Subject: servo motor for our drive range

Hello,

We make servo drives and sell them from a catalogue, with matching motors, to builders of packaging, printing and woodworking machines. We need a brushless AC servo motor with resolver and holding brake, 3,000 a year.

It must give 28 N m continuously at standstill, 102 N m at peak, and reach 4,500 rpm in short moves. The brake must hold 22 N m without current. Belt pulleys load the shaft end with 2,000 N across its middle and 300 N along it. The bearings should last 10,000 hours without regreasing.

The motor hangs by its flange in dusty, hosed-down machines (IP65), in air of up to 40 °C. The bay is 215 mm wide and 415 mm deep behind the flange face. Height is 295 mm at most with the power plug fitted. That plug is 60 mm across and needs 90 mm straight ahead of its socket. Mass is 40 kg at most. Fitters use a hoist, so the motor must hang level.

It must fit these:
- Flange seat: DIN 42948 A250, pilot 180 j6 x 4, four 14 mm holes on a 215 mm circle.
- Shaft end: 32 k6 x 60, key 10 x 8 x 50, M12 centre thread.
- Power plug: bayonet, shell size 28, carrying phases, earth, brake and winding temperature.
- Feedback plug: M23, 12 contacts. The drive must also recognise which motor is connected.
- Drive: 400 V mains, 540 to 700 V link, 29 A rms continuous, 180 A crest for 0.4 s, 24 V for the brake.

We wind motors and machine their parts ourselves. We can grind steel but not light alloys, and our press tools hold a diameter of this size only within a band of 0.125 mm.

Please send us a design.

Regards,
Product management, drives

---

## What the shaft and the bay ask for

The worst torque is 102 N m. The worst side load is 2,000 N, 30 mm ahead of the flange face. The bay limits the diameter to 215 mm and the depth to 415 mm, so the torque must come from a short, wide machine. Hose water and dust rule out an open fan, so the heat leaves through the case and the flange.

## Choosing the machine

| Choice | Taken | Rejected, and why |
|---|---|---|
| Motor type | permanent magnets on the rotor | Induction: at only 5 rad/s of slip, 28 × 5 = 140 W arises in the rotor, where it leaves poorly |
| Drive | direct | 5:1 gearbox: the motor would turn at 22,500 rpm |
| Poles | 8 | 4 poles double the 12.15 mm yoke: 199.6 mm stack plus two 8.5 mm walls is 216.6 mm, over 215 |
| Proportions | 118 mm bore, 130 mm stack | 100 mm bore needs 130 × (118/100)² = 181 mm of stack and about 427 mm of depth |
| Flange | 192 mm square | The standard round plate is 250 mm wide |
| Power socket | elbow facing the flange | Upright: 192 + 16 mm barrel + 90 mm plug = 298 mm, over 295 |
| Brake | beside the fixed front bearing | At the floating rear bearing, growth would change its 0.3 mm gap by about 0.2 mm |

## Torque from 29 A

The stator has 24 slots and 12 coils, four in series to a phase, in star. Each coil has nine turns of eight 1.0 mm wires. That is 72 × 0.785 = 56.5 mm² of copper in a slot of about 150 mm². The current density is 29 / 6.28 = 4.6 A/mm².

I estimate 0.71 N m per ampere crest when warm. 28 N m then takes 39 A crest, or 28 A rms. At 4,500 rpm (471 rad/s) the line voltage is √3 × 2/3 × 0.71 × 471 = 386 V crest, below the 540 V link.

The rotor carries four rows of eight magnets, 4 mm thick. Each row is turned 3.75° from the last, a quarter of the 15° slot pitch, to cancel cogging. A 0.7 mm glass band holds them. At top speed a row pulls 0.275 kg × 0.0555 m × 471² / 2π = 540 N in the band, or 24 MPa over 32.5 × 0.7 mm, of the several hundred that such tape bears. The air gap is 59 − 58.2 = 0.8 mm.

## Keeping a steel stack tight in hot aluminium

Aluminium outgrows the stack as the motor warms, so the stack is 0.3 mm larger than its 175 mm bore. The press tool's band and the bore's JS7 make that 0.23 to 0.395 mm. The housing goes on at 170 °C, when it is about 0.31 mm wider than the stack. At the winding's cut-out of 155 °C I estimate that the loosest pair keeps only 0.016 mm. A dog screw in a notch sets the stack's angle but carries no torque.

## Shaft, bearings and brake

The front bearing is a 6308, held axially. The rear is a 6206, which floats against three nested wave washers of 250 N each. Their centres are 253.5 mm apart, and the load acts 58.5 mm ahead of the front one. The front bearing takes 2,000 × 312 / 253.5 = 2,460 N, or about 2,520 N with its share of the rotor. Along the shaft it takes 750 + 300 = 1,050 N, washers included. With the factors for its C3 play, the two make 0.46 × 2,520 + 1.59 × 1,050 = 2,830 N. With a rating of about 41 kN, its fatigue life is (41 / 2.83)³ × 10⁶ / (60 × 4,500) ≈ 11,300 h. With the shaft pointing down, the rotor's 127 N adds to the thrust: 0.46 × 2,460 + 1.55 × 1,177 = 2,960 N, or about 9,900 h. The rear bearing takes about 530 N across and 750 N along, or 0.46 × 530 + 1.44 × 750 = 1,320 N. Rated at about 20 kN, it lasts about 12,900 h.

The keyed 32 mm section sees 19 MPa in bending and 17 MPa in torsion, about 36 MPa combined. Tripled for the notches of keyway and circlip it is 108 MPa, below the some 250 MPa that C45 bears in reversed bending.

The brake is closed by permanent magnets and released by 24 V. Its body bolts behind the front shield and reaches into the winding overhang. A 4 mm dowel at 49.5 mm radius takes 22,000 / 49.5 = 444 N. A picked shim sets the gap.

The wave washers keep that gap. If 300 N pushing inward and the rotor's weight of 127 N overcame them, the front bearing's play would widen it, and a load could drop. One washer's 250 N is too little for these 427 N. The warm housing's 0.2 mm of growth takes an estimated 20 N from each washer. Two would keep 460 N, but only 410 N if the springs came out a tenth weak. Three keep 690 N.

## Pieces and how they are made

| Piece | Material | Process and what it asks |
|---|---|---|
| Housing | 6063-T6 | Extruded: one section over 272 mm; then bored, drilled, tapped |
| Front and rear shields | A356 | Gravity die cast: 1 to 3° draft, 1.5 mm stock on most turned faces |
| Rear cover, elbow body, elbow cap | A380 | Die cast: draft, with 0.5 mm stock at joints |
| Stator sheets, 260 | M400-50A | Stamped 0.5 mm thick, bonded into a stack |
| Rotor sheets, 52 | DC01 | Stamped 2.5 mm thick |
| Shaft | C45 | Turned, knurled, milled, hardened at the seal, ground |
| Balance discs | C45 | Turned |
| Resolver spacer, cleats | stainless 303 | Turned |
| Power barrel | brass C360 | Turned, ramps chased, nickel plated |
| Lead bush | PTFE | Turned |
| Screw sleeves | steel 11SMnPb30 | Turned, blackened |
| Rating plate | aluminium 1050-H14 | Laser cut |
| Memory board | FR4 | Etched, to be fitted with chips |
| Slot liners, wedges, lead duct | aramid laminate, class H | Formed and cut to length |
| Gaskets | FKM; foam | Die cut |

Aluminium also settles the mass. Housing and shields weigh about 9 kg; the same shapes in cast iron would add some 15 kg and exceed the limit.

Bearings, brake, resolver, magnets, connectors, seals and fasteners are bought.

## Reaching the mounting screws

The four holes lie 76 mm from the axis both ways. The housing has 32 × 32 mm corner recesses behind them. An 18 mm M12 head clears the recess walls by 3 mm. The same recesses hold M8 threads for lifting eyes. One pair stands 171 and 131 mm behind the flange, on opposite sides of the mass centre at about 151 mm.

## Wires and water

The phase leads pass through a PTFE bush into the elbow. The brake's leads run from front to rear through a duct in the stack's upper notch. Each lead has a slack loop under the elbow's cap, so its pin can be crimped outside the barrel. The feedback socket leads to a small memory board, which passes on the resolver's signals and is to identify the motor.

O-rings seal the shields, cover, barrel, power insert and feedback socket. Gaskets seal the elbow, bonded seals the brake screws, and a lip seal the shaft.

## Building and opening it

1. Wind and impregnate the stator, then slide it into the hot housing.
2. Build the rotor with brake, bearings and front shield.
3. Guide this group in between centres, which keep the magnets off the stator, and draw the brake's leads back through the duct.
4. Fit the shaft seal and rear shield, then the resolver.
5. Turn the resolver to its angle, clamp it, add the board and close the cover.
6. Fit the elbow, crimp the pins and close the cap.

For service, four M3 screws open the resolver's cup and two open the elbow.

## Check against the brief

| Target | Verdict |
|---|---|
| 28 N m at standstill, 102 N m peak | To be tested; the torque constant is an estimate |
| 4,500 rpm in short moves | To be tested; the winding's own voltage stays below the link |
| Brake 22 N m | The bought brake's rating only equals this, and warm magnets hold less: its maker must confirm 22 N m hot, or a stronger brake is needed; closing to be tested with 300 N pushing inward. The warm washers keep about 690 N against the 427 N of this load and the rotor's weight |
| Shaft load | Met, about 36 MPa in the keyed section, or 108 MPa with notches, against some 250 MPa |
| 10,000 h | Fatigue life at a steady 4,500 rpm is about 11,300 h with the shaft lying, but 9,900 h with it pointing down, which misses; see the washers below. Grease life to be tested |
| IP65, 40 °C | To be tested |
| Width 215 mm | Met, 192.5 mm with the rating plate |
| Depth 415 mm | Met, 376.5 mm |
| Height 295 mm | Met, 268 mm with the plug |
| Plug room 90 mm | Met; the plug ends 85 mm behind the flange face |
| Mass 40 kg | Met: 34 kg specified; my tally of the pieces is nearer 36 kg, to be weighed |
| Hangs level | To be tested |
| Drive's supply | 24 V brake met; 28 A rms against 29 A is an estimate, to be tested, as is the peak's 102 / 0.71 = 144 A of 180 A crest, before saturation |
| Drive recognises the motor | Missed: the memory board needs chips that the drive can read. Their circuit has to be worked out from the signals and data format of the drive's feedback port, then tested with the drive |
| Flange, shaft end, plugs | Met by size; see the pilot below |
| 3,000 a year | Suits dies and press tools; their cost is still to be quoted |

Weak spots, which stay open:

- Iron loss grows with speed. Continuous torque falls to an estimated 6 N m at 4,000 rpm. A load run must give the catalogue's curve.
- The stack's grip when hot rests on estimated case temperatures. A heat run must confirm it, or the cut-out must be set lower.
- The slot liners, wedges and lead duct are of aramid laminate, class H, which costs more than PET. PET ages quickly near the 155 °C cut-out, and where a liner or wedge fails, the winding can make the case live. A heat-ageing test must prove the grade before release.
- The three washers cost bearing life. If fits and heat leave the front bearing less play than C3 allows for, it lasts about 7,000 h at a steady 4,500 rpm and 10,600 h at 3,000 rpm, or 6,300 h and 9,400 h with the shaft down. The motor reaches 4,500 rpm only in short moves, so the buyer has to name the mean speed, and the play left has to be worked out. If 10,000 h isn't reached, the front bearing needs a higher rating.
- The pilot's j6 band is 0.025 mm, and aluminium cannot be ground here. Fine turning must prove it on the first articles; failing that, the pilot needs a steel ring, which can be ground.
- The motor stays shut without a power plug, but dry contacts depend on the seal of the cable's plug, which must be ordered to IP65.

Open point, which the model that follows doesn't show yet:

- Chips of the memory board: needed before release, as the drive can't recognise the motor without them.

design.py (build123d, millimetres) builds the pieces and their assembly, and ends with product, the parts list, where each made piece names the folder of its shop programs. Part 1 of 3:

FILE: design.py
"""Permanent-magnet AC servo motor: 192 flange, 8 poles, 28 N m, 4500 rpm, with resolver and 22 N m holding brake.

The shaft runs along +x and the flange's face is x = 0. Pieces on the shaft's axis are drawn with their z along it and their y up.
"""
import functools
import math

from build123d import *


# Frame
FRAME = 192
AXIS_Z = FRAME / 2
FLANGE_T, FLANGE_CORNER = 18, 19
MOUNT_PCD, MOUNT_HOLE = 215, 14  # flange DIN 42948 A250 (IEC FF215), for M12 screws
PILOT_D, PILOT_H = 180, 4  # pilot of DIN 42948 A250 (IEC FF215), j6
HOUSING_L = 272
HOUSING_END = -FLANGE_T - HOUSING_L
FACE_HALF, RECESS_R = 64, 10  # half width of a face between the corner recesses; root of a recess
GROOVE_W, FIN_R = 5.5, 0.8
GROOVES = [(36.5, 7.5), (47.5, 10.5), (56, 10)]  # inner edge from the middle of a face, depth
SIDE_GROOVE = 7  # their depth on the two side faces, which leaves a wall beside the lifting threads
TIE_OUT, TIE_SIDE = 80, 58.5  # the shields' screws
TIE_TAP, TIE_DRILL = 16, 20
EYE_Y, EYE_TAP, EYE_DRILL = 83, 15, 19  # for DIN 580 M8 eyes: the 36 ring turns clear of the recess's wall
EYE_SEAT_D, EYE_SEAT = 21, 0.3  # spot face for the eye's 20 collar
EYE_MID_X = -171
EYE_FRONT_X, EYE_LEVEL_X = -73, -131  # on the far side; from the second and the near side's thread the bare motor hangs level
PLATE_L, PLATE_W, PLATE_T, PLATE_R, PLATE_X = 76, 44, 0.5, 2, -62  # rating plate on the far side
PITCH = {2.5: 0.45, 3: 0.5, 4: 0.7, 5: 0.8, 6: 1, 8: 1.25, 12: 1.75}  # ISO coarse threads
CLEAR = {2.5: 2.9, 3: 3.4, 4: 4.5, 5: 5.5, 6: 6.6}
LEAD_IN = 0.5
RING_LEAD, RING_RAMP = 1, 2.5  # radial and axial: the lead-in of a bore that an O-ring enters
STOCK, DRAFT = 1.5, 2  # gravity die castings: machining stock, draft in degrees
SKIM = 0.5  # machining stock of the die castings

# Stator
STATOR_D, STATOR_BORE = 175, 118
SHRINK = 0.3  # the housing goes on at 170 C, and still grips the stack at the winding's cut-out
REAR_BORE = 173  # the step to STATOR_D is the stack's shoulder
SHEET, SHEETS = 0.5, 260
END_SHEETS = 5  # single sheets at each end; the 250 between them, the same stamping, are drawn as one bonded pack
STACK, PACK = SHEET * SHEETS, SHEET * (SHEETS - 2 * END_SHEETS)
STACK_FRONT = -95
STACK_REAR, STACK_MID = STACK_FRONT - STACK, STACK_FRONT - STACK / 2
SLOTS, TOOTH_W, SLOT_MOUTH = 24, 7.5, 3
SLOT_ANGLE = 360 / SLOTS
TIP_R, SLOT_TOP, SLOT_FLOOR, SLOT_R = 60.2, 61, 75.5, 2
NOTCHES, NOTCH_W, NOTCH_DEPTH = 2, 6, 4  # the upper notch holds the duct of the brake's leads, the lower one clocks the stack
DOG_SCREW_L, DOG_D, DOG_L = 12, 5.5, 4  # M8, from below: the lower notch slides down its dog into the hot housing; it carries no torque
DUCT_W, DUCT_H, DUCT_FRONT, DUCT_REAR = 5.8, 2.8, -56, -238
LINER_T, CUFF = 0.5, 3
WEDGE_LAP = 4  # the wedge is a U that laps the liner this far: the creepage path from wire to tooth
TAPE_T = 0.5  # round each short coil's overhang, between the phases and toward stack and housing
COIL_SPAN, COIL_TURN = 3 * SLOT_ANGLE, 6.5  # degrees from leg to leg, and from a leg to where its bend ends
INNER_TIER = 19  # straight run of the long coils beyond the stack
OUTER_TIER_IN, OUTER_TIER_OUT, OUTER_TIER_H = 76, 83.5, 16
OVERHANG = 32

# Rotor
CORE_D, CORE_BORE, CORE_PRESS = 107, 50, 0.04  # on a knurled seat; sheets and discs go on at 200 C, 0.1 wider, and pass it freely
CORE_SHEET = 2.5
CORE_SHEETS = round(STACK / CORE_SHEET)
CORE_SHEET_BAND = 0.1  # plus or minus, on the strip's thickness
LIGHTENING_D, LIGHTENING_PCD = 14, 72
POLE_RIB_W, POLE_RIB_H = 6.3, 1  # between the poles: they place each magnet within 0.1
POLES, MAGNET_ROWS, MAGNET_T, MAGNET_ARC = 8, 4, 4, 38
ROW_L, ROW_PLAY = STACK / MAGNET_ROWS, 1.5  # a magnet lies between the next rows' ribs, and a row is as long as its sheets turn out
MAGNET_L = ROW_L - ROW_PLAY
SKEW = SLOT_ANGLE / MAGNET_ROWS  # the rows step through one slot pitch, which cancels cogging
BAND_T = 0.7
DISC_D, DISC_T = CORE_D + 2 * POLE_RIB_H, 6  # they take the balancing drill, and are the magnets' end stops

# Shaft and what it carries
OUTPUT_D, OUTPUT_L = 32, 60
CENTRE_TAP, CENTRE_DRILL = 28, 37  # DIN 332 DS M12
OUTPUT_CENTRE, TAIL_CENTRE = 15, 5  # 60 degree centres
OUTPUT_KEY, BRAKE_KEY, KEYWAY_DEPTH = (10, 8, 50), (12, 8, 32), 5  # DIN 6885 A
OUTPUT_KEY_X, BRAKE_KEY_X = OUTPUT_L / 2, -61
SEAL_D, SEAL_OD, SEAL_W, SEAL_X, SEAL_END = 35, 52, 7, -3, -11
FRONT_BEARING, FRONT_BEARING_X = (40, 90, 23), -40  # 6308, the fixed bearing; its rear face
REAR_BEARING = (30, 62, 16)  # 6206, floating; its rear face is level with the housing's end
K5 = 0.01  # the press fit of the inner rings and the brake's hub, and the middle of the output end's k6
FRONT_CLIP = dict(thick=1.75, lug=6, back=4.4, hole=2.5, wide=5, groove=37.5, gap=5.6)  # DIN 471 40 x 1.75
REAR_CLIP = dict(thick=1.5, lug=5, back=3.5, hole=2, wide=4, groove=28.6, gap=4.2)  # DIN 471 30 x 1.5
CLIP_PLAY = 0.1
WAVE_OD, WAVE_ID, WAVE_T, WAVE_H = 61.6, 52.3, 0.9, 3
WAVES = 3  # nested crest on crest: they outpush 300 N on the shaft and the rotor's weight
WAVE_PACK = WAVE_H + (WAVES - 1) * WAVE_T
CREEP_RING, CREEP_GROOVE_Z = 61, 8  # an O-ring in the floating bearing's seat keeps its outer ring from creeping when the shield is hot
SHIM_T = 0.5  # it keeps the wave washers off the aluminium
BRAKE_X, BRAKE_SPIGOT = -42, 2  # its mounting face
BRAKE_D, BRAKE_L, BRAKE_BORE, BRAKE_GAP = 100, 26, 56, 0.3
BRAKE_FLANGE_D, BRAKE_FLANGE_T, BRAKE_PCD = 116, 10, 104
BRAKE_FLAT, BRAKE_WAYS = 57.5, 3  # the flat for its socket, on top; the middle way is empty
LATCH_W, LATCH_T, LATCH_BARB, LATCH_Z = 3, 0.6, 0.4, 2.5
BRAKE_PIN_D, BRAKE_PIN_L, BRAKE_PIN_IN, BRAKE_PIN_AT = 4, 12, 7, 49.5  # a dowel in the shield clocks the brake and takes its torque
# A shim on each side of the front bearing's inner ring, picked from 0.1 to 1 by gauging brake and bearing before they are pressed on.
# The first sets BRAKE_GAP, with the bearing's play taken up forward as the wave washers hold it; the second fills the room to the circlip.
BRAKE_SHIM_D, BRAKE_SHIM_T = 50, 0.5
HUB_BORE, HUB_D, HUB_END = 42, 54, -80
COLLAR_D, COLLAR_L, NECK_D = 58, 8, 38
TAIL_X, TAIL_D, TAIL_END, NUT_THREAD, NUT_PITCH = -294, 17, -339, 16, 1
SPACER_D, SPACER_BORE, SPACER_L = 24, 17.2, 8
RESOLVER_D, RESOLVER_L, RESOLVER_BORE, RESOLVER_GAP = 52, 26, 31, 0.3  # size 21
RESOLVER_RIM_D, RESOLVER_RIM_T = 56, 2
RESOLVER_X = TAIL_X - SPACER_L
SLIP = 0.03  # taken off a shaft or spigot that slides in

# Shields
CORD, CORD_DEPTH, CORD_GROOVE = 2, 1.6, 2.8  # O-rings and their grooves
SPIGOT_L, SPIGOT_IN, SPIGOT_GROOVE, SPIGOT_PLAY = 9, 160, 3, 0.1
FRONT_WEB, FRONT_HUB_D, LOBE_D, RIB_T, RIBS = 9, 108, 17, 6, 8
PILOT_RECESS_D, RECESS_X = 119, -2  # inside the pilot: a hub on the shaft's shoulder runs 2 clear of its floor
THROAT_D, THROAT_X = 47, -12  # between the seal and the front bearing
TIE_BORE, TIE_SINK = 11, 6.5  # counterbores in the flange
BRAKE_SCREW_SEAT, BRAKE_SCREW_BORE, SEALING_RING_T = -11.5, 12, 1  # each of the brake's screws on a steel ring with a rubber lip
FRONT_HUB_X = BRAKE_X + 0.3  # short of the brake's flange, so that its screws clamp the bearing's outer ring
SHIELD_D, SHIELD_T, SPOT_D, SPOT = 191, 5, 12, 0.5
EAR_R = FACE_HALF - TIE_SIDE
DOME_H, SHIELD_WALL = 15, 6
BOSS_D, BOSS_AT, BOSS_ANGLE, BOSS_H = 38, 72, 18, 13
CUP_L, CUP_D, CUP_DRAFT = 72, 103, 3
CUP_BORE, CUP_SEAT, CUP_INSIDE = 95, 9, 93
LUG_AT, LUG_ANGLE, LUG_R = 56, 54, 4
REAR_HUB_D, RESOLVER_HUB_D, RESOLVER_SEAT, CLEAT_BOSS_D = 76, 61, 24, 9
CLEAT_AT, CLEAT_D, CLEAT_FOOT, CLEAT_T, CLEAT_PINCH = 31.5, 11, 6.5, 2.5, 0.2
CLEAT_ANGLES, PILLAR_ANGLES = (30, 150, 270), (90, 210, 330)
PILLAR_AT, PILLAR_L = 33, 30
PAD_LEAN, PAD_H, PAD_W, PAD_L, PAD_FACED, PAD_STOCK = 25, 63, 30, 47, 17, 1.2
SLEEVE_D, SLEEVE_L = 10, 7

# Cover and memory board
COVER_D, COVER_RIM, COVER_H, COVER_DOME_D, COVER_EDGE = 102, 4, 13, 95, 1.5
COVER_PANEL_D, COVER_PANEL_H = 90, 0.5
COVER_WALL, COVER_INSIDE, COVER_SPIGOT, COVER_GROOVE = 2.5, 88, 8, 2.6
PRY_W, PRY_H, PRY_IN, PRY_ANGLE = 8, 1.5, 49, 76  # two notches under the rim for a blade
COVER_LUG_H, COVER_BOSS_D, COVER_BOSS_H, DIMPLE_D = 7, 18, 1.5, 3
GUSSETS, GUSSET_T, GUSSET_H = 30, 1.5, 6
BOARD_D, BOARD_T, BOARD_HOLE = 76, 1.6, 3.2
HEADER_AT, HEADER_H, PLUG_H, PLUG_GRIP = 15, 6, 8, 0.06  # headers of the PH pattern, 2 mm pitch
SOCKET_WAYS, RESOLVER_WAYS = 10, 6
BOARD_X = HOUSING_END - RESOLVER_SEAT - PILLAR_L

# Feedback socket, M23 x 1
SOCKET_Z, SOCKET_FLANGE, SOCKET_FLANGE_T, SOCKET_SCREWS = -33, 25, 3.5, 19.8
SOCKET_D, SOCKET_H, SOCKET_NECK_D, SOCKET_NECK_H, SOCKET_BORE = 23, 24, 20, 9, 19.5
SOCKET_HOLE, SOCKET_TAIL_D, SOCKET_TAIL = 18, 17, 6
SOCKET_RING, SOCKET_CORD = 20, 1.5

# Power elbow; its own origin is the middle of its base
ELBOW_X, ELBOW_W, ELBOW_H, ELBOW_DRAFT = -257, 48, 69, 0.75
GASKET_T, GASKET_SET = 1.5, 1.2
SPONGE_T, SPONGE_SET = 2, 1.3  # the cap's gasket, closed-cell sponge: 0.7 of squeeze takes only some 150 N
# Collars round the screws fix the gaskets' squeeze. Their ends and their seats are milled and left bare of paint, and earth elbow and cap.
ELBOW_STOP_D, CAP_STOP_D, STOP_PLAY = 7.5, 5.4, 0.2
STOP_SEAT = 0.5  # the elbow's four collars stand in spot faces, which locate it
BARREL_Z, BLOCK_X, BLOCK_R, NOSE_X, NOSE_D = 44.5, 49, 2, 66, 48
JOINT_FOOT, JOINT_ANGLE = 6, 45  # the cap's joint starts this high on the rear face
JOINT_RISE = ELBOW_H - JOINT_FOOT
JOINT_L = JOINT_RISE / math.sin(math.radians(JOINT_ANGLE))
JOINT_MID = (JOINT_RISE / 2 - ELBOW_W / 2, 0, JOINT_FOOT + JOINT_RISE / 2)
ELBOW_ROOM, ELBOW_WALL, ELBOW_FLOOR, ELBOW_OPENING, ELBOW_SCREWS, TUNNEL_X = 40.6, 3.5, 4, (34, 28), 32, 35
LEAD_HOLE_D, LEAD_HOLE_X, EARTH_X = 23, 6, -11.5
EARTH_PAD_W, EARTH_PAD = 10, 0.3  # the earth lug's seat, milled and left bare of paint
BUSH_BORE, BUSH_L, BUSH_FLANGE_D, BUSH_FLANGE_T, BUSH_PLAY = 20, 10, 25, 1, 0.2  # it lines the leads' hole
CAP_RIM, CAP_H, HOOD_W, HOOD_L, HOOD_TOP = 5.5, 32, 33, 72, 19
CAP_WALL = 3
CAP_SCREW_ALONG, CAP_SCREW_SIDE, SCALLOP_D = -7, 19.5, 8
BARREL_SEAT_D, BARREL_SEAT_L, BARREL_PRESS, BARREL_BORE = 42, 14, 0.05, 36  # knurled behind the O-ring
BARREL_RING, BARREL_CORD, BARREL_GROOVE_D, BARREL_GROOVE = 39, 1.5, 39.7, (-11.5, -9.4)
BARREL_D, BARREL_L = 46.7, 16  # VG 95234 bayonet, shell size 28
RAMPS, RAMP_W, RAMP_DEPTH, RAMP_LEAD, RAMP_END, RAMP_ANGLE = 3, 3, 1.6, 30, 5, 0  # each ends at this height, the first at this angle
DETENT_D, DETENT_DEPTH, DETENT_RISE = 4, 1.8, 0.2  # the plug's roller drops past centre into a pocket at the ramp's end
MOUTH_D, MOUTH_L = 37.5, 11  # for the plug's shell
INSERT_L, INSERT_PLAY, LIP_D, LIP_T = 14, 0.1, 32, 1.5  # the insert goes in from the mouth, against the barrel's lip
SNAP_D, SNAP_W, SNAP_T, SNAP_GAP = 37.3, 2.3, 1.5, 12  # the ring that keeps it there
INSERT_SEAL, INSERT_GROOVE_D, INSERT_GROOVE = 35.5, 38.2, (-2.6, -0.5)  # an O-ring in the barrel's bore seals round the insert
INSERT_NIB, LIP_NOTCH = 3.8, 4  # widths; they clock the insert to the ramps
POWER_PIN_D, SIGNAL_PIN_D, POWER_PIN_AT, SIGNAL_PIN_AT, PIN_TAIL = 3.6, 2, 10, 12, 7
PIN_OUT, EARTH_OUT, KEY_OUT = 10, 12, 14  # the plug meets the key first, then earth, then the other pins
LUG_T, LUG_BARREL_X, LUG_H = 1.7, 8.5, 17  # the earth lug
PHASE_WIRE, SMALL_WIRE, RISER_Y = 4.2, 1.4, 4.5  # 6 and 0.5 mm2; the outer phases' place in the bush
ELBOW_Z, ELBOW_STOP_H = FRAME + GASKET_SET, GASKET_SET + STOP_SEAT
CAST_FOOT = JOINT_FOOT + SKIM / math.cos(math.radians(JOINT_ANGLE))  # the joint as cast, before it is faced
NOSE_FLOOR = NOSE_X - BARREL_SEAT_L - 0.1
INSERT_Z = LIP_T - BARREL_SEAT_L  # in the barrel
INSERT_X = NOSE_X + INSERT_Z

UP, DOWN = (Align.CENTER, Align.CENTER, Align.MIN), (Align.CENTER, Align.CENTER, Align.MAX)


def tan(angle):
    return math.tan(math.radians(angle))


def polar(radius, angle):
    return radius * math.cos(math.radians(angle)), radius * math.sin(math.radians(angle))


def corners(x, y):
    return [(x, y), (-x, y), (-x, -y), (x, -y)]


REAR_TIES = corners(TIE_OUT, TIE_SIDE)
FRONT_TIES = REAR_TIES + corners(TIE_SIDE, TIE_OUT)
MOUNTS = corners(*polar(MOUNT_PCD / 2, 45))
BRAKE_SCREWS = corners(*polar(BRAKE_PCD / 2, 45))
LUGS = corners(*polar(LUG_AT, LUG_ANGLE))
CLEATS = [polar(CLEAT_AT, a) for a in CLEAT_ANGLES]
PILLARS = [polar(PILLAR_AT, a) for a in PILLAR_ANGLES]
EYES = [(-EYE_Y, 1, EYE_MID_X), (EYE_Y, 1, EYE_LEVEL_X), (EYE_Y, 1, EYE_FRONT_X), (EYE_Y, -1, EYE_MID_X)]  # side, upper or lower recess, x
PAD_WAY = (*polar(1, 90 + PAD_LEAN), 0)
PAD = Plane(Vector(PAD_WAY) * PAD_H + (0, 0, SOCKET_Z), x_dir=(0, 0, 1), z_dir=PAD_WAY)
SOCKET_HOLES = corners(SOCKET_SCREWS / 2, SOCKET_SCREWS / 2)
ELBOW_HOLES = corners(ELBOW_SCREWS / 2, ELBOW_SCREWS / 2)
JOINT = Plane(JOINT_MID, x_dir=(1, 0, tan(JOINT_ANGLE)), z_dir=(-tan(JOINT_ANGLE), 0, 1))
CAP_HOLES = [(CAP_SCREW_ALONG, side * CAP_SCREW_SIDE) for side in (1, -1)]


def revolved(points, rounds=None):
    """A ring from its half section in (radius, z); rounds gives the fillets, by corner."""
    with BuildPart() as ring:
        with BuildSketch(Plane.XZ) as half:
            Polygon(*points, align=None)
            for corner, radius in (rounds or {}).items():
                fillet(half.vertices().sort_by_distance((*points[corner], 0))[0], radius)
        revolve(axis=Axis.Z)
    return ring.part


def tapped(size, thread, drill=None):
    """A tapped hole below z = 0, with its core hole and the drill's point if it is blind."""
    major, core = size / 2, (size - PITCH[size]) / 2
    below = [(core, -thread), (core, -drill), (0, -drill - core / tan(70))] if drill else [(0, -thread)]
    return revolved([(0, 0), (major, 0), (major, -thread), *below])


def drilled(d, depth):
    """A blind hole below z = 0, with the drill's point."""
    return revolved([(0, 0), (d / 2, 0), (d / 2, -depth), (0, -depth - d / 2 / tan(70))])


def spigot(d, face, way, length=SPIGOT_L, land=SPIGOT_GROOVE):
    """A spigot for a bore of d, from its lead-in to its root at z = face, with the O-ring's groove."""
    r, floor = (d - SPIGOT_PLAY) / 2, d / 2 - CORD_DEPTH
    steps = [(r - LEAD_IN, length), (r, length - 2 * LEAD_IN), (r, land + CORD_GROOVE), (floor, land + CORD_GROOVE), (floor, land), (r, land), (r, 0)]
    return [(radius, face + way * along) for radius, along in steps]


# Housing


def housing_section():
    with BuildSketch() as section:
        Rectangle(FRAME, 2 * FACE_HALF)
        Rectangle(2 * FACE_HALF, FRAME)
        fillet(section.vertices().filter_by(lambda v: max(abs(v.X), abs(v.Y)) < FACE_HALF + 1), RECESS_R)
        for edge, depth in GROOVES:
            for start, deep in ((90, depth), (0, SIDE_GROOVE)):
                with PolarLocations(FRAME / 2, 2, start):
                    with Locations((0, edge + GROOVE_W / 2), (0, -edge - GROOVE_W / 2)):
                        SlotOverall(2 * deep, GROOVE_W, mode=Mode.SUBTRACT)
        fillet(section.vertices().filter_by(lambda v: max(abs(v.X), abs(v.Y)) > FRAME / 2 - 0.1), FIN_R)
    return section.sketch


def housing_bore():
    """From the front face, z = 0, to the rear."""
    front, rear, step = STATOR_D / 2, REAR_BORE / 2, STACK_REAR + FLANGE_T
    return [(front + RING_LEAD, 0), (front, -RING_RAMP), (front, step), (rear, step), (rear, RING_RAMP - HOUSING_L), (rear + RING_LEAD, -HOUSING_L)]


def make_housing():
    top = Plane((0, FRAME / 2, ELBOW_X + FLANGE_T), x_dir=(0, 0, 1), z_dir=(0, 1, 0))
    with BuildPart() as housing:
        extrude(housing_section(), amount=-HOUSING_L)
        add(revolved([(0, 0), *housing_bore(), (0, -HOUSING_L)]), mode=Mode.SUBTRACT)
        with Locations(*FRONT_TIES):
            add(tapped(6, TIE_TAP, TIE_DRILL), mode=Mode.SUBTRACT)
        with Locations(*[Location((x, y, -HOUSING_L), (180, 0, 0)) for x, y in REAR_TIES]):
            add(tapped(6, TIE_TAP, TIE_DRILL), mode=Mode.SUBTRACT)
        with Locations(*[Plane((side, way * FACE_HALF, x + FLANGE_T), z_dir=(0, way, 0)) for side, way, x in EYES]):
            add(tapped(8, EYE_TAP, EYE_DRILL), mode=Mode.SUBTRACT)
            with Locations((0, 0, -EYE_SEAT)):
                Cylinder(EYE_SEAT_D / 2, 1, align=UP, mode=Mode.SUBTRACT)
        with Locations(top):  # under the elbow: the leads' way, four screws and the earth screw
            with Locations((LEAD_HOLE_X, 0)):
                CounterBoreHole(LEAD_HOLE_D / 2, BUSH_FLANGE_D / 2, EARTH_PAD + BUSH_FLANGE_T, 15)
            with Locations(*ELBOW_HOLES):
                CounterBoreHole(4 / 2, (ELBOW_STOP_D + STOP_PLAY) / 2, STOP_SEAT, 15)
            with Locations((EARTH_X, 0)):
                Hole(5 / 2, 15)
        with BuildSketch(top):
            with Locations((EARTH_X / 2, 0)):
                SlotCenterToCenter(-EARTH_X, EARTH_PAD_W)
        extrude(amount=-EARTH_PAD, mode=Mode.SUBTRACT)
        with Locations(Plane((0, -FRAME / 2, STACK_MID + FLANGE_T), z_dir=(0, -1, 0))):  # M8 for the stator's screw
            Hole(8 / 2, 15)
    return housing.part


def lead_bush_outline():
    flange, body = (BUSH_FLANGE_D - BUSH_PLAY) / 2, (LEAD_HOLE_D - BUSH_PLAY) / 2
    return [(body, -BUSH_L), (body, -BUSH_FLANGE_T), (flange, -BUSH_FLANGE_T), (flange, 0)]


def make_lead_bush():
    """Its flange lies level with the earth lug's seat, under the gasket and the lug."""
    return revolved([(BUSH_BORE / 2, -BUSH_L), *lead_bush_outline(), (BUSH_BORE / 2, 0)])


def make_rating_plate():
    with BuildPart() as plate:
        with BuildSketch():
            RectangleRounded(PLATE_L, PLATE_W, PLATE_R)
        extrude(amount=PLATE_T)
    return plate.part


# Front shield


@functools.cache
def front_shield_casting():
    back, lip, hub_end = -FLANGE_T - STOCK, -FLANGE_T - SPIGOT_L - STOCK, FRONT_HUB_X - STOCK
    pilot, ring, inside, hub = PILOT_D / 2 + STOCK, STATOR_D / 2 + STOCK, SPIGOT_IN / 2, FRONT_HUB_D / 2
    seat, shoulder = FRONT_BEARING[1] / 2 - STOCK, FRONT_BEARING_X + FRONT_BEARING[2] - STOCK
    lean, nose, recess, floor = tan(DRAFT), PILOT_H + STOCK, PILOT_RECESS_D / 2 - STOCK, RECESS_X + STOCK
    with BuildPart() as hollow:  # between the hub and the spigot
        section = [(inside, lip), (inside + (lip + FRONT_WEB) * lean, -FRONT_WEB), (hub - (hub_end + FRONT_WEB) * lean, -FRONT_WEB), (hub, hub_end), (inside, hub_end)]
        add(revolved(section, {1: 4, 2: 4}))
        with BuildSketch(Plane.XY.offset(-FRONT_WEB + 1)):
            with PolarLocations((hub + inside) / 2, RIBS, 180 / RIBS):
                Rectangle(inside - hub + 5, RIB_T)
        extrude(amount=-(FLANGE_T + SPIGOT_L / 2 - FRONT_WEB), taper=DRAFT, mode=Mode.SUBTRACT)
        fillet(hollow.edges(Select.NEW), 2)
        with Locations(*[(x, y, hub_end) for x, y in BRAKE_SCREWS]):
            Cone(LOBE_D / 2, LOBE_D / 2 - hub_end * lean, -hub_end, align=UP, mode=Mode.SUBTRACT)
        fillet(hollow.edges(Select.NEW).filter_by(lambda e: e.center().Z > hub_end + 1), 2)
    with BuildPart() as shield:
        with BuildSketch(Plane.XY.offset(back)) as flange:
            Rectangle(FRAME, FRAME)
            chamfer(flange.vertices(), FLANGE_CORNER)
            fillet(flange.vertices(), 4)
        extrude(amount=FLANGE_T + 2 * STOCK, taper=DRAFT / 2)
        add(revolved([(0, nose), (pilot, nose), (pilot + 0.3, STOCK), (pilot + 4, STOCK), (pilot + 4, 0), (0, 0)], {2: 2}))
        add(revolved([(0, 0), (ring + 4, 0), (ring + 4, back), (ring + 0.5, back), (ring, lip), (hub + LOBE_D, lip), (hub + LOBE_D, hub_end), (0, hub_end)], {3: 2}))
        add(hollow.part, mode=Mode.SUBTRACT)
        behind = [(0, hub_end), (seat, hub_end), (seat - (shoulder - hub_end) * lean, shoulder), (seat - 4, shoulder), (seat - 4.5, THROAT_X), (0, THROAT_X)]
        add(revolved(behind, {2: 2, 4: 3}), mode=Mode.SUBTRACT)  # the throat is cast shut: the riser stands on it
        add(revolved([(0, floor), (recess - 0.3, floor), (recess, nose), (0, nose)], {1: 2}), mode=Mode.SUBTRACT)
    return shield.part


def front_shield_bore():
    """From the hub's end to the pilot's face: bearing seat, throat, seal seat and recess."""
    seat, shoulder, seal = FRONT_BEARING[1] / 2, FRONT_BEARING_X + FRONT_BEARING[2], SEAL_OD / 2
    bearing = [(seat + LEAD_IN, FRONT_HUB_X), (seat, FRONT_HUB_X + LEAD_IN), (seat, shoulder), (THROAT_D / 2, shoulder)]
    recess = [(seal + LEAD_IN, RECESS_X), (PILOT_RECESS_D / 2, RECESS_X), (PILOT_RECESS_D / 2, PILOT_H)]
    return bearing + [(THROAT_D / 2, SEAL_X - SEAL_W), (seal, SEAL_X - SEAL_W), (seal, RECESS_X - 3 * LEAD_IN)] + recess


def front_shield_pilot():
    return [(PILOT_D / 2 - LEAD_IN, PILOT_H), (PILOT_D / 2, PILOT_H - LEAD_IN), (PILOT_D / 2, 0)]


def make_front_shield():
    lip, inside = -FLANGE_T - SPIGOT_L, SPIGOT_IN / 2 - 2
    turned = [*front_shield_bore(), *front_shield_pilot(), (FRAME, 0), (FRAME, -FLANGE_T), *spigot(STATOR_D, -FLANGE_T, -1)[::-1], (inside, lip), (inside, FRONT_HUB_X)]
    with BuildPart() as shield:
        add(front_shield_casting())
        add(revolved(turned), mode=Mode.INTERSECT)
        with Locations(*MOUNTS):
            Hole(MOUNT_HOLE / 2, FLANGE_T)
        with Locations(*FRONT_TIES):
            CounterBoreHole(CLEAR[6] / 2, TIE_BORE / 2, TIE_SINK, FLANGE_T)
        with Locations(*[(x, y, PILOT_H) for x, y in BRAKE_SCREWS]):
            CounterBoreHole(CLEAR[6] / 2, BRAKE_SCREW_BORE / 2, PILOT_H - BRAKE_SCREW_SEAT, PILOT_H - BRAKE_X)
        with Locations(Location((0, -BRAKE_PIN_AT, FRONT_HUB_X), (180, 0, 0))):
            add(drilled(BRAKE_PIN_D, BRAKE_PIN_IN + 1), mode=Mode.SUBTRACT)
    return shield.part


# Rear shield with the resolver's cup; z = 0 lies on the housing's end


def lugged(d):
    """The outline of the cup's rim and of its cover: a circle, and four lugs with flat flanks."""
    x, y = LUGS[0]
    with BuildSketch() as rim:
        Circle(d / 2)
        RectangleRounded(2 * (x + LUG_R), 2 * (y + LUG_R), LUG_R)
    return rim.sketch


@functools.cache
def rear_shield_casting():
    rim, cup_end, lip, lean = -SHIELD_T - SPOT, -CUP_L - STOCK, SPIGOT_L + STOCK, tan(DRAFT)
    cup, root = CUP_D / 2, CUP_D / 2 + (CUP_L - DOME_H) * tan(CUP_DRAFT)
    ring, inside, hub, room = REAR_BORE / 2 + STOCK, SPIGOT_IN / 2, REAR_HUB_D / 2, CUP_INSIDE / 2
    hub_end, seat_end, web = REAR_BEARING[2] + STOCK, -RESOLVER_SEAT - STOCK, SHIELD_WALL - DOME_H
    throat, collar, (x, y) = RESOLVER_D / 2 - STOCK, RESOLVER_HUB_D / 2, LUGS[0]
    with BuildPart() as hollow:  # between the hub and the spigot
        section = [(inside, lip), (inside - lip * lean, -2), (root, web), (hub, web), (hub - (hub_end - web) * lean, hub_end), (inside, hub_end)]
        add(revolved(section, {1: 3, 2: 20, 3: 3}))
        with BuildSketch(Plane.XY.offset(web - 0.5)):
            with PolarLocations((hub + inside) / 2, RIBS, 180 / RIBS):
                Rectangle(inside - hub + 5, RIB_T)
        extrude(amount=SPIGOT_L / 2 - web, taper=DRAFT, mode=Mode.SUBTRACT)
        fillet(hollow.edges(Select.NEW), 2)
    with BuildPart() as shield:
        with BuildSketch(Plane.XY.offset(STOCK)) as plate:  # a disc with eight ears that follow the housing's recesses
            RectangleRounded(2 * (TIE_OUT + EAR_R), 2 * FACE_HALF, EAR_R)
            RectangleRounded(2 * FACE_HALF, 2 * (TIE_OUT + EAR_R), EAR_R)
            fillet(plate.vertices().filter_by(lambda v: max(abs(v.X), abs(v.Y)) < FACE_HALF + 1), RECESS_R - 1)
            with BuildSketch(mode=Mode.ADD):
                Circle(SHIELD_D / 2)
                with Locations(*corners(FACE_HALF + FRAME / 4, FACE_HALF + FRAME / 4)):
                    Rectangle(FRAME / 2, FRAME / 2, mode=Mode.SUBTRACT)
            fillet(plate.vertices().filter_by(lambda v: abs(math.hypot(v.X, v.Y) - SHIELD_D / 2) < 0.01 and min(abs(v.X), abs(v.Y)) < TIE_SIDE), 12)
        extrude(amount=rim - STOCK, taper=DRAFT)
        outside = [(0, lip), (ring, lip), (ring + 0.5, STOCK), (ring + 3, STOCK), (ring + 3, rim), (SHIELD_D / 2 - 2, rim), (root, -DOME_H), (cup, cup_end), (0, cup_end)]
        add(revolved(outside, {2: 2, 6: 2.5}))
        with BuildSketch(Plane.XY.offset(cup_end)):  # ribs for the cover's screws
            RectangleRounded(2 * (x + LUG_R), 2 * (y + LUG_R), LUG_R)
        with BuildSketch(Plane.XY.offset(rim)):
            RectangleRounded(2 * (x + LUG_R + 2), 2 * (y + LUG_R + 2), LUG_R + 2)
        loft()
        for z, grown in ((-PAD_L, 0), (rim, 0.8)):  # the socket's pad
            with BuildSketch(Plane.XY.offset(z)) as pad:
                RectangleRounded(PAD_W + 2 * grown, PAD_H + PAD_STOCK + grown, 1.5, rotation=PAD_LEAN, align=(Align.CENTER, Align.MIN))
        loft()
        with Locations((0, 0, -BOSS_H)):
            with PolarLocations(BOSS_AT, 2, BOSS_ANGLE):
                add(revolved([(0, 0), (BOSS_D / 2, 0), (BOSS_D / 2 + 1.5, BOSS_H + rim + 1), (0, BOSS_H + rim + 1)], {1: 1}))
        add(revolved([(0, lip), (hub + 4, lip), (hub + 4, hub_end), (0, hub_end)]))
        add(hollow.part, mode=Mode.SUBTRACT)
        cup_room = [(0, cup_end), (room, cup_end), (room - 1.5, -DOME_H), (collar + 0.5, -DOME_H), (collar, seat_end), (0, seat_end)]
        add(revolved(cup_room, {2: 3, 3: 3}), mode=Mode.SUBTRACT)
        with Locations(*[(x, y, seat_end) for x, y in CLEATS + PILLARS]):
            Cone(CLEAT_BOSS_D / 2, CLEAT_BOSS_D / 2 + 0.5, 1 - DOME_H - seat_end, align=UP)
        core = [(0, 0), (throat - 1, 0), (throat, seat_end), (0, seat_end)]  # only the resolver's seat is cored: the riser stands on the solid hub
        add(revolved(core, {1: 3}), mode=Mode.SUBTRACT)
    return shield.part


def rear_shield_bore():
    """From the hub's end to the resolver's face: bearing seat and resolver seat."""
    seat, end, floor, resolver = REAR_BEARING[1] / 2, REAR_BEARING[2], -WAVE_PACK - SHIM_T, RESOLVER_D / 2
    return [(seat + LEAD_IN, end), (seat, end - LEAD_IN), (seat, floor), (resolver, floor), (resolver, LEAD_IN - RESOLVER_SEAT), (resolver + LEAD_IN, -RESOLVER_SEAT)]


def cup_seat():
    return [(CUP_BORE / 2 + RING_LEAD, -CUP_L), (CUP_BORE / 2, RING_RAMP - CUP_L), (CUP_BORE / 2, CUP_SEAT - CUP_L), (CUP_INSIDE / 2 - 1, CUP_SEAT - CUP_L + 2)]


def make_rear_shield():
    inside, free = SPIGOT_IN / 2 - 2, REAR_HUB_D / 2 + 2
    turned = [*rear_shield_bore(), (free, -RESOLVER_SEAT), *cup_seat()[::-1], (FRAME, -CUP_L), (FRAME, 0), *spigot(REAR_BORE, 0, 1)[::-1], (inside, SPIGOT_L), (inside, REAR_BEARING[2])]
    with BuildPart() as shield:
        add(rear_shield_casting())
        add(revolved(turned), mode=Mode.INTERSECT)
        with Locations((0, 0, CREEP_GROOVE_Z)):
            Cylinder(REAR_BEARING[1] / 2 + CORD_DEPTH, CORD_GROOVE, mode=Mode.SUBTRACT)
        with Locations(*[Location((x, y, -SHIELD_T - 2), (180, 0, 0)) for x, y in REAR_TIES]):
            CounterBoreHole(CLEAR[6] / 2, SPOT_D / 2, 2, SHIELD_T + 2)
        with Locations(*[Location((x, y, -CUP_L), (180, 0, 0)) for x, y in LUGS], *[Location((x, y, -RESOLVER_SEAT), (180, 0, 0)) for x, y in CLEATS + PILLARS]):
            add(tapped(3, 10, 12), mode=Mode.SUBTRACT)
        with Locations(PAD):
            with Locations((-SOCKET_Z - PAD_FACED, 0)):
                Box(PAD_L, PAD_W + 4, 3, align=(Align.MAX, Align.CENTER, Align.MIN), mode=Mode.SUBTRACT)
            Hole(SOCKET_HOLE / 2, PAD_H - free - 1)
            with Locations(*SOCKET_HOLES):
                add(tapped(2.5, 7, 9), mode=Mode.SUBTRACT)
    return shield.part


def make_screw_sleeve():
    r, bore = SLEEVE_D / 2, CLEAR[6] / 2
    return revolved([(bore, 0), (r, 0), (r, SLEEVE_L - 0.3), (r - 0.3, SLEEVE_L), (bore, SLEEVE_L)])


# Rear cover; z = 0 lies on the cup's rim, and the dome is above it


def pry_notches():
    with BuildPart() as notches:
        with BuildSketch(Plane.XY.offset(PRY_H)):
            with PolarLocations(PRY_IN + PRY_W / 2, 2, PRY_ANGLE):
                RectangleRounded(PRY_W, PRY_W, 1)
        extrude(amount=-2 * PRY_H, taper=-3 * DRAFT)
    return notches.part


@functools.cache
def rear_cover_casting():
    dome, ring, inside, lip = COVER_DOME_D / 2, CUP_BORE / 2 + SKIM, COVER_INSIDE / 2, -COVER_SPIGOT - SKIM
    panel, boss, crown, ceiling = COVER_PANEL_D / 2, COVER_BOSS_D / 2, COVER_H + COVER_BOSS_H, COVER_H - COVER_WALL
    with BuildPart() as gusset:
        for z, tip, thick in ((COVER_RIM - 0.5, COVER_D / 2 - 0.5, GUSSET_T + 0.3), (COVER_RIM + 0.5, COVER_D / 2 - 0.6, GUSSET_T + 0.2), (COVER_RIM + GUSSET_H, dome - 0.5, GUSSET_T - 0.3)):
            with BuildSketch(Plane.XY.offset(z)):
                with Locations((dome - 1.5, 0)):
                    Rectangle(tip - dome + 1.5, thick, align=(Align.MIN, Align.CENTER))
        loft(ruled=True)
    with BuildPart() as cover:
        with BuildSketch(Plane.XY.offset(-SKIM)):
            add(lugged(COVER_D))
        extrude(amount=COVER_RIM + SKIM, taper=DRAFT)
        below = [(0, lip), (ring, lip), (ring + 0.3, -SKIM), (ring + 2, -SKIM), (ring + 2, COVER_RIM)]
        above = [(dome, COVER_RIM), (dome - 0.4, COVER_H), (panel + 0.3, COVER_H), (panel, COVER_H + COVER_PANEL_H), (boss + 0.3, COVER_H + COVER_PANEL_H), (boss, crown), (DIMPLE_D / 2, crown), (0, crown - 1)]
        add(revolved(below + above, {2: 0.8, 5: 0.8, 6: COVER_EDGE}))
        with Locations(*[(x, y, COVER_RIM - 1) for x, y in LUGS]):
            Cone(LUG_R - 0.3, LUG_R - 0.5, COVER_LUG_H - COVER_RIM + 1, align=UP)
        with PolarLocations(0, GUSSETS, 180 / GUSSETS):
            add(gusset.part)
        add(revolved([(0, lip), (inside + 0.3, lip), (inside - 0.4, ceiling), (0, ceiling)], {2: 1.5}), mode=Mode.SUBTRACT)
        with Locations(*[(x, y, -SKIM) for x, y in LUGS]):
            Cone(CLEAR[3] / 2, CLEAR[3] / 2 + 0.3, COVER_LUG_H + SKIM, align=UP, mode=Mode.SUBTRACT)
        add(pry_notches(), mode=Mode.SUBTRACT)
    return cover.part


def cover_spigot():
    return spigot(CUP_BORE, 0, -1, COVER_SPIGOT, COVER_GROOVE)


def make_rear_cover():
    with BuildPart() as cover:
        add(rear_cover_casting())
        add(revolved([(0, -COVER_SPIGOT), *cover_spigot(), (COVER_D, 0), (COVER_D, 2 * COVER_H), (0, 2 * COVER_H)]), mode=Mode.INTERSECT)
    return cover.part


def make_memory_board():
    with BuildPart() as board:
        Cylinder(BOARD_D / 2, BOARD_T, align=UP)
        with Locations(*[(x, y, BOARD_T) for x, y in PILLARS]):
            Hole(BOARD_HOLE / 2)
    return board.part


# Power elbow


@functools.cache
def elbow_room():
    """The hollow that the upper die half forms."""
    half, bore = ELBOW_ROOM / 2, BARREL_BORE / 2
    with BuildPart() as room:
        with BuildSketch(Plane.XY.offset(ELBOW_FLOOR)):
            RectangleRounded(ELBOW_ROOM, ELBOW_ROOM, 3)
        extrude(amount=BARREL_Z + 1 - ELBOW_FLOOR, taper=-1)
        fillet(room.edges().group_by(Axis.Z)[0], 0.6)
        with BuildSketch(Plane.XY.offset(ELBOW_FLOOR)):  # ribs for the cap's screws
            with Locations((5, half), (5, -half)):
                RectangleRounded(13.5, 11.5, 2.5)
        extrude(amount=BARREL_Z, taper=1, mode=Mode.SUBTRACT)
        with BuildPart():  # the way to the barrel
            with Locations(Plane.YZ.shift_origin((0, 0, BARREL_Z)).offset(half - 4)):
                Cylinder(bore, TUNNEL_X, align=UP)
            split(bisect_by=Plane((TUNNEL_X, 0, BARREL_Z), z_dir=(1, 0, -tan(DRAFT))), keep=Keep.BOTTOM)
        with BuildSketch():
            SlotOverall(*ELBOW_OPENING)
        extrude(amount=ELBOW_FLOOR, taper=-DRAFT)
        with Locations(*[(x, y, -ELBOW_STOP_H - SKIM) for x, y in ELBOW_HOLES]):
            Cone(CLEAR[4] / 2, CLEAR[4] / 2 + 0.2, ELBOW_FLOOR + ELBOW_STOP_H + SKIM, align=UP)
    return room.part


def elbow_pocket():
    """The upper half of the block, which a slide cores out through the cap's joint."""
    end, length = BLOCK_X - ELBOW_WALL, BLOCK_X + ELBOW_W + 10
    with BuildPart() as pocket:
        with BuildSketch(Plane.YZ.offset(end)):
            with Locations((0, BARREL_Z)):
                RectangleRounded(ELBOW_W - 2 * ELBOW_WALL - 2, ELBOW_H - ELBOW_WALL - BARREL_Z - 0.5, 1.5, align=(Align.CENTER, Align.MIN))
        extrude(amount=-length, taper=-3)
        fillet(pocket.edges().group_by(Axis.X)[-1], 1)
    return pocket.part


def elbow_core():
    """The barrel's seat as a slide leaves it, along the barrel's axis."""
    bore, seat = BARREL_BORE / 2, BARREL_SEAT_D / 2 - SKIM
    return [(0, TUNNEL_X - 1), (bore - 1, TUNNEL_X - 1), (bore - 0.3, NOSE_FLOOR + SKIM), (seat - 0.5, NOSE_FLOOR + SKIM), (seat, NOSE_X), (0, NOSE_X)]


BARREL = Plane.YZ.shift_origin((0, 0, BARREL_Z))


@functools.cache
def elbow_casting():
    half, lean = ELBOW_W / 2, tan(ELBOW_DRAFT)
    wide = half + BARREL_Z * lean  # at the parting, level with the barrel's axis
    crown, over = wide - (ELBOW_H - BARREL_Z) * lean, (ELBOW_H - BARREL_Z) * lean
    with BuildPart() as undercut:  # below the barrel, ahead of the base
        with BuildSketch(Plane.XZ):
            Polygon((half, 0), (NOSE_X, 0), (NOSE_X, BARREL_Z), (wide, BARREL_Z), align=None)
        extrude(amount=ELBOW_W, both=True)
        with Locations(BARREL):
            Cylinder(wide + 0.1, NOSE_X, align=UP, mode=Mode.SUBTRACT)
    with BuildPart() as elbow:
        with BuildSketch(Plane.XZ):
            Polygon((-half + 0.1, 0), (BLOCK_X - BARREL_Z * lean, 0), (BLOCK_X, BARREL_Z), (BLOCK_X - over, ELBOW_H), (ELBOW_H - CAST_FOOT - half, ELBOW_H), (-half, CAST_FOOT), align=None)
        extrude(amount=ELBOW_W, both=True)
        with BuildSketch(Plane.YZ) as front:
            Polygon((-half, 0), (half, 0), (wide, BARREL_Z), (crown, ELBOW_H), (-crown, ELBOW_H), (-wide, BARREL_Z), align=None)
            fillet(front.vertices().group_by(Axis.Y)[-1], BLOCK_R)
        extrude(amount=NOSE_X, both=True, mode=Mode.INTERSECT)
        add(undercut.part, mode=Mode.SUBTRACT)
        with Locations(BARREL.offset(BLOCK_X - 2)):
            Cylinder(NOSE_D / 2, NOSE_X - BLOCK_X + 2, align=UP)
        with Locations(*ELBOW_HOLES):
            Cone(ELBOW_STOP_D / 2 - 0.05, ELBOW_STOP_D / 2, ELBOW_STOP_H + SKIM, align=DOWN)
        add(elbow_room(), mode=Mode.SUBTRACT)
        add(elbow_pocket(), mode=Mode.SUBTRACT)
        with Locations(BARREL):
            add(revolved(elbow_core()), mode=Mode.SUBTRACT)
    return elbow.part


def make_elbow_body():
    seat = BARREL_SEAT_D / 2
    with BuildPart() as elbow:
        add(elbow_casting())
        split(bisect_by=JOINT, keep=Keep.BOTTOM)
        split(bisect_by=Plane.XY.offset(-ELBOW_STOP_H), keep=Keep.TOP)
        with Locations(BARREL):
            add(revolved([(0, NOSE_FLOOR), (seat, NOSE_FLOOR), (seat, NOSE_X - RING_LEAD / tan(30)), (seat + RING_LEAD, NOSE_X), (0, NOSE_X)]), mode=Mode.SUBTRACT)
        with Locations(JOINT):
            with Locations(*CAP_HOLES):
                add(tapped(3, 6.5, 8), mode=Mode.SUBTRACT)
    return elbow.part


@functools.cache
def elbow_cap_casting():
    end, lean, hood_h = JOINT_L / 2 - SPONGE_SET, tan(DRAFT), CAP_H - CAP_RIM
    slope_wall = CAP_WALL / math.sin(math.radians(JOINT_ANGLE))
    with BuildPart() as cap:
        for z, length in ((0, 2 * end - 2), (1, 2 * end - 2.1), (CAP_RIM, 2 * (end - CAP_RIM))):  # its ends run flush with the body
            with BuildSketch(Plane.XY.offset(z)):
                Rectangle(length, ELBOW_W + 0.6 - 2 * z * lean)
        loft(ruled=True)
        with BuildPart() as hood:
            for z, length, width in ((CAP_RIM, HOOD_L, HOOD_W), (CAP_H, HOOD_TOP, HOOD_W - 2 * hood_h * lean)):
                with BuildSketch(Plane.XY.offset(z)):
                    Rectangle(length, width)
            loft()
            fillet(hood.edges().filter_by(lambda e: e.center().Z > CAP_RIM + 1), 0.8)
        fillet(cap.faces().filter_by(Plane.XY).sort_by(Axis.Z)[1].inner_wires().edges(), 0.6)
        for z, length, width in ((0, HOOD_L + 2 * CAP_RIM - 2 * slope_wall - 6, HOOD_W - 2 * CAP_WALL + 0.4), (CAP_H - CAP_WALL, HOOD_TOP - 2, HOOD_W - 2 * CAP_WALL - 2 * hood_h * lean)):
            with BuildSketch(Plane.XY.offset(z)):
                RectangleRounded(length, width, 1.5)
        loft(mode=Mode.SUBTRACT)
        with Locations(*CAP_HOLES):
            Cone(CAP_STOP_D / 2 - 0.05, CAP_STOP_D / 2, SPONGE_SET + SKIM, align=DOWN)
            with Locations((0, 0, -SPONGE_SET - SKIM)):
                Cone(CLEAR[3] / 2, CLEAR[3] / 2 + 0.2, CAP_RIM + SPONGE_SET + SKIM, align=UP, mode=Mode.SUBTRACT)
            with Locations((0, 0, CAP_RIM)):
                Cone(SCALLOP_D / 2, SCALLOP_D / 2 + 0.3, hood_h, align=UP, mode=Mode.SUBTRACT)
    return cap.part


def make_elbow_cap():
    with BuildPart() as cap:
        add(elbow_cap_casting())
        split(bisect_by=Plane.XY.offset(-SPONGE_SET), keep=Keep.TOP)
    return cap.part


def elbow_gasket_outline():
    with BuildSketch() as outline:
        RectangleRounded(ELBOW_W - 0.4, ELBOW_W - 0.4, 1)
        SlotOverall(*ELBOW_OPENING, mode=Mode.SUBTRACT)
        with Locations(*ELBOW_HOLES):
            Circle((ELBOW_STOP_D + STOP_PLAY) / 2, mode=Mode.SUBTRACT)
    return outline.sketch


def make_elbow_gasket():
    with BuildPart() as gasket:
        extrude(elbow_gasket_outline(), amount=GASKET_T)
    return gasket.part


def cap_gasket_outline():
    with BuildSketch() as window:
        Rectangle(JOINT_L - 14, ELBOW_ROOM + 1)
        with Locations(*CAP_HOLES):
            Circle(CAP_STOP_D / 2 + 2.5, mode=Mode.SUBTRACT)
        fillet(window.vertices(), 1.5)
    with BuildSketch() as outline:
        RectangleRounded(JOINT_L - 3, ELBOW_W + 0.5, 1)
        add(window.sketch, mode=Mode.SUBTRACT)
        with Locations(*CAP_HOLES):
            Circle((CAP_STOP_D + STOP_PLAY) / 2, mode=Mode.SUBTRACT)
    return outline.sketch


def make_cap_gasket():
    with BuildPart() as gasket:
        extrude(cap_gasket_outline(), amount=SPONGE_T)
    return gasket.part


def barrel_front():
    return [(BARREL_D / 2 - LEAD_IN, BARREL_L), (BARREL_D / 2, BARREL_L - LEAD_IN)]

def barrel_back():
    seat = (BARREL_SEAT_D + BARREL_PRESS) / 2
    return [(seat - LEAD_IN, -BARREL_SEAT_L), (seat, 1 - BARREL_SEAT_L), (seat, 0), (BARREL_D / 2, 0)]


def barrel_bore():
    """From the mouth: the plug's seat, the insert's seat and the lip."""
    mouth, bore, lip, step = MOUTH_D / 2, BARREL_BORE / 2, LIP_D / 2, BARREL_L - MOUTH_L
    return [(mouth + LEAD_IN, BARREL_L), (mouth, BARREL_L - LEAD_IN), (mouth, step + 1), (bore, step), (bore, INSERT_Z), (lip, INSERT_Z), (lip, -BARREL_SEAT_L)]


def bayonet_ramp():
    """A right-handed groove from its closed end, on +x, out through the mouth."""
    floor = BARREL_D / 2 - RAMP_DEPTH
    with BuildPart() as ramp:
        with BuildSketch(Plane.XZ):
            with Locations((floor, RAMP_END)):
                Rectangle(2 * RAMP_DEPTH, RAMP_W, align=(Align.MIN, Align.CENTER))
        sweep(path=Edge.make_helix(RAMP_LEAD, BARREL_L + RAMP_W - RAMP_END, floor, (0, 0, RAMP_END)), is_frenet=True)
    return ramp.part


def make_power_barrel():
    floor, (near, far) = BARREL_GROOVE_D / 2, BARREL_GROOVE
    with BuildPart() as barrel:
        add(revolved([*barrel_front(), *barrel_back()[::-1], *barrel_bore()[::-1]]))
        add(revolved([(floor, near), (BARREL_SEAT_D, near), (BARREL_SEAT_D, far), (floor, far)]), mode=Mode.SUBTRACT)
        with Locations((0, 0, INSERT_GROOVE[0])):
            Cylinder(INSERT_GROOVE_D / 2, INSERT_GROOVE[1] - INSERT_GROOVE[0], align=UP, mode=Mode.SUBTRACT)
        with Locations((0, 0, INSERT_Z + INSERT_L)):
            Cylinder(SNAP_D / 2, SNAP_T + CLIP_PLAY, align=UP, mode=Mode.SUBTRACT)
        with Locations((0, 0, INSERT_Z)):
            Box(BARREL_BORE / 2 - 0.2, LIP_NOTCH, LIP_T, align=(Align.MIN, Align.CENTER, Align.MAX), mode=Mode.SUBTRACT)
        with PolarLocations(0, RAMPS, RAMP_ANGLE):
            add(bayonet_ramp(), mode=Mode.SUBTRACT)
            with Locations(Location((BARREL_D / 2, 0, RAMP_END + DETENT_RISE), (0, 90, 0))):
                Hole(DETENT_D / 2, DETENT_DEPTH)
    return barrel.part


# Stator


def slot_half(x, inset=0):
    """Half the width of a slot between parallel teeth, x from the axis and inset from its walls."""
    return x * tan(SLOT_ANGLE / 2) - (TOOTH_W / 2 + inset) / math.cos(math.radians(SLOT_ANGLE / 2))


def slot_section(top, inset, narrow=0):
    """What lies in a slot along +x, from top outward and inset from its walls; at its top it is narrower still."""
    floor = SLOT_FLOOR - inset
    half = [(top, slot_half(top, inset + narrow)), (floor, slot_half(floor, inset))]
    with BuildSketch() as section:
        Polygon(*[(x, -y) for x, y in half], *half[::-1], align=None)
        fillet(section.vertices().group_by(Axis.X)[-1], SLOT_R - inset)
    return section.sketch


def slot_punch():
    with BuildSketch() as slot:
        add(slot_section(SLOT_TOP, 0))
        mouth = [(STATOR_BORE / 2 - 1, SLOT_MOUTH / 2), (TIP_R, SLOT_MOUTH / 2), (SLOT_TOP, slot_half(SLOT_TOP))]
        Polygon(*[(x, -y) for x, y in mouth], *mouth[::-1], align=None)
    return slot.sketch


@functools.cache
def lamination():
    with BuildSketch() as outline:
        Circle((STATOR_D + SHRINK) / 2)
        Circle(STATOR_BORE / 2, mode=Mode.SUBTRACT)
        with PolarLocations(0, SLOTS, SLOT_ANGLE / 2):
            add(slot_punch(), mode=Mode.SUBTRACT)
        with PolarLocations(STATOR_D / 2, NOTCHES, 90):
            RectangleRounded(2 * NOTCH_DEPTH, NOTCH_W, 1, mode=Mode.SUBTRACT)
    return outline.sketch


def make_stator_sheet():
    with BuildPart() as sheet:
        extrude(lamination(), amount=SHEET)
    return sheet.part


def make_stator_pack():
    with BuildPart() as pack:
        extrude(lamination(), amount=PACK)
    return pack.part


def make_slot_liner():
    """An open U that runs up to the tooth tips."""
    with BuildPart() as liner:
        with BuildSketch():
            add(slot_section(SLOT_TOP, 0))
            add(slot_section(SLOT_TOP - 1, LINER_T), mode=Mode.SUBTRACT)
        extrude(amount=STACK / 2 + CUFF, both=True)
    return liner.part


def make_slot_wedge():
    """A U the other way up, which lies inside the liner and closes it."""
    top, lap = SLOT_TOP, SLOT_TOP + WEDGE_LAP
    half = [(top, slot_half(top, LINER_T)), (lap, slot_half(lap, LINER_T)), (lap, slot_half(lap, 2 * LINER_T)), (top + LINER_T, slot_half(top + LINER_T, 2 * LINER_T))]
    with BuildPart() as wedge:
        with BuildSketch():
            Polygon(*[(x, -y) for x, y in half], *half[::-1], align=None)
        extrude(amount=STACK / 2 + CUFF, both=True)
    return wedge.part


def make_lead_duct():
    """A flat tube in the stack's upper notch: the brake's leads slide through it, past both overhangs."""
    with BuildPart() as duct:
        with BuildSketch():
            RectangleRounded(DUCT_W, DUCT_H, 2 * LINER_T)
            RectangleRounded(DUCT_W - 2 * LINER_T, DUCT_H - 2 * LINER_T, LINER_T, mode=Mode.SUBTRACT)
        extrude(amount=DUCT_FRONT - DUCT_REAR)
    return duct.part


def coil_leg(grown=0):
    """The bundle of wires in a slot, which tapers to pass between the wedge's legs."""
    with BuildSketch() as leg:
        add(slot_section(SLOT_TOP + LINER_T - grown, LINER_T - grown, 1.4 * LINER_T))
        fillet(leg.vertices().group_by(Axis.X)[0], 1 + grown)
    return leg.sketch


def make_long_coil():
    """Nine turns of eight 1.0 wires, drawn as their bundle; its ends stand straight out of the slots."""
    with BuildPart() as quarter:
        leg = coil_leg().face().rotate(Axis.Z, -COIL_SPAN / 2)
        extrude(leg, amount=STACK / 2 + INNER_TIER, dir=(0, 0, 1))
        leg = leg.translate((0, 0, STACK / 2 + INNER_TIER))
        bend = Axis((0, 0, STACK / 2 + INNER_TIER), (*polar(-1, COIL_TURN - COIL_SPAN / 2), 0))
        add(Solid.revolve(leg, 90, bend))
        add(Solid.revolve(leg.rotate(bend, 90), COIL_SPAN / 2 - COIL_TURN, Axis.Z))
        with Locations((0, 0, STACK / 2 + CUFF)):  # the overhang is pressed back from the bore
            Cylinder(SLOT_TOP + LINER_T + 0.3, OVERHANG, align=UP, mode=Mode.SUBTRACT)
        mirror(about=Plane.XZ)
        mirror(about=Plane.XY)
    return quarter.part


def short_overhang(foot, grown=0):
    """Half of a short coil's end, from z = foot up: a leg, its bend outward, and the outer tier."""
    start, arc = STACK / 2 + CUFF + 0.5, COIL_SPAN / 2 + 5 + math.degrees(grown / OUTER_TIER_OUT)
    with BuildPart() as half:
        leg = coil_leg(grown).face()
        side = Solid.extrude(leg.translate((0, 0, foot)), (0, 0, start - foot)) + Solid.revolve(leg.translate((0, 0, start)), 100, Axis((OUTER_TIER_IN, 0, start), (0, 1, 0)))
        add(side.rotate(Axis.Z, -COIL_SPAN / 2))
        with BuildSketch(Plane.XZ.rotated((0, 0, -arc))):
            with Locations((OUTER_TIER_IN - 0.3 - grown, start - 1 - grown)):
                RectangleRounded(OUTER_TIER_OUT - OUTER_TIER_IN + 0.3 + 2 * grown, OUTER_TIER_H + 2 * grown, 2 + grown, align=(Align.MIN, Align.MIN))
        revolve(axis=Axis.Z, revolution_arc=arc)
    return half.part


def make_short_coil():
    """The same winding; its ends are bent outward, behind the long coils' legs."""
    with BuildPart() as coil:
        add(short_overhang(0))
        mirror(about=Plane.XZ)
        mirror(about=Plane.XY)
    return coil.part


def make_phase_tape():
    """Wound half-lapped round one end of a short coil, from cuff to cuff: it lies in every crossing of two phases."""
    with BuildPart() as tape:
        add(short_overhang(STACK / 2 + CUFF, TAPE_T))
        add(short_overhang(0), mode=Mode.SUBTRACT)
        mirror(about=Plane.XZ)
    return tape.part


def make_thermistor():
    with BuildPart() as bead:
        Box(10, 4, 2.5, align=UP)
        fillet(bead.edges().group_by(Axis.Z)[-1], 1)
    return bead.part


# Rotor


# Four pairs of holes, each a skew step off the pole pitch: the two rods of the stacking mandrel take one pair in each row, and so set the skew.
LIGHTENINGS = [polar(LIGHTENING_PCD / 2, k * 360 / POLES - k % MAGNET_ROWS * SKEW) for k in range(POLES)]


def make_rotor_sheet():
    with BuildPart() as sheet:
        with BuildSketch():
            Circle(CORE_D / 2)
            with PolarLocations(CORE_D / 2, POLES, 180 / POLES):
                RectangleRounded(2 * POLE_RIB_H, POLE_RIB_W, 0.3)
            Circle(CORE_BORE / 2, mode=Mode.SUBTRACT)
            with Locations(*LIGHTENINGS):
                Circle(LIGHTENING_D / 2, mode=Mode.SUBTRACT)
        extrude(amount=CORE_SHEET)
    return sheet.part


def make_magnet():
    with BuildPart() as magnet:
        with BuildSketch(Plane.XZ.rotated((0, 0, -MAGNET_ARC / 2))):
            with Locations((CORE_D / 2, 0)):
                Rectangle(MAGNET_T, MAGNET_L, align=(Align.MIN, Align.MIN))
        revolve(axis=Axis.Z, revolution_arc=MAGNET_ARC)
    return magnet.part


def make_rotor_band():
    r = CORE_D / 2 + MAGNET_T
    return revolved([(r, 0), (r + BAND_T, 0), (r + BAND_T, STACK), (r, STACK)])


def make_balance_disc():
    r, bore = DISC_D / 2, CORE_BORE / 2
    return revolved([(bore, 0), (r, 0), (r, DISC_T - LEAD_IN), (r - LEAD_IN, DISC_T), (bore + LEAD_IN, DISC_T), (bore, DISC_T - LEAD_IN)])


FRONT_CLIP_X = FRONT_BEARING_X + FRONT_BEARING[2] + BRAKE_SHIM_T
HUB_FRONT = FRONT_BEARING_X - BRAKE_SHIM_T
COLLAR_X = STACK_REAR - DISC_T
NUT_X = RESOLVER_X - RESOLVER_L
# Each step of the shaft: diameter, from, to. The first list runs from the output end, the second from the tail, to the collar.
SHAFT_FRONT = [(OUTPUT_D + K5, OUTPUT_L, 0), (SEAL_D, 0, SEAL_END), (FRONT_BEARING[0] + K5, SEAL_END, HUB_FRONT - 1), (HUB_BORE + K5, HUB_FRONT - 1, HUB_END),
               (CORE_BORE + CORE_PRESS, HUB_END, COLLAR_X), (COLLAR_D, COLLAR_X, COLLAR_X - COLLAR_L / 2)]
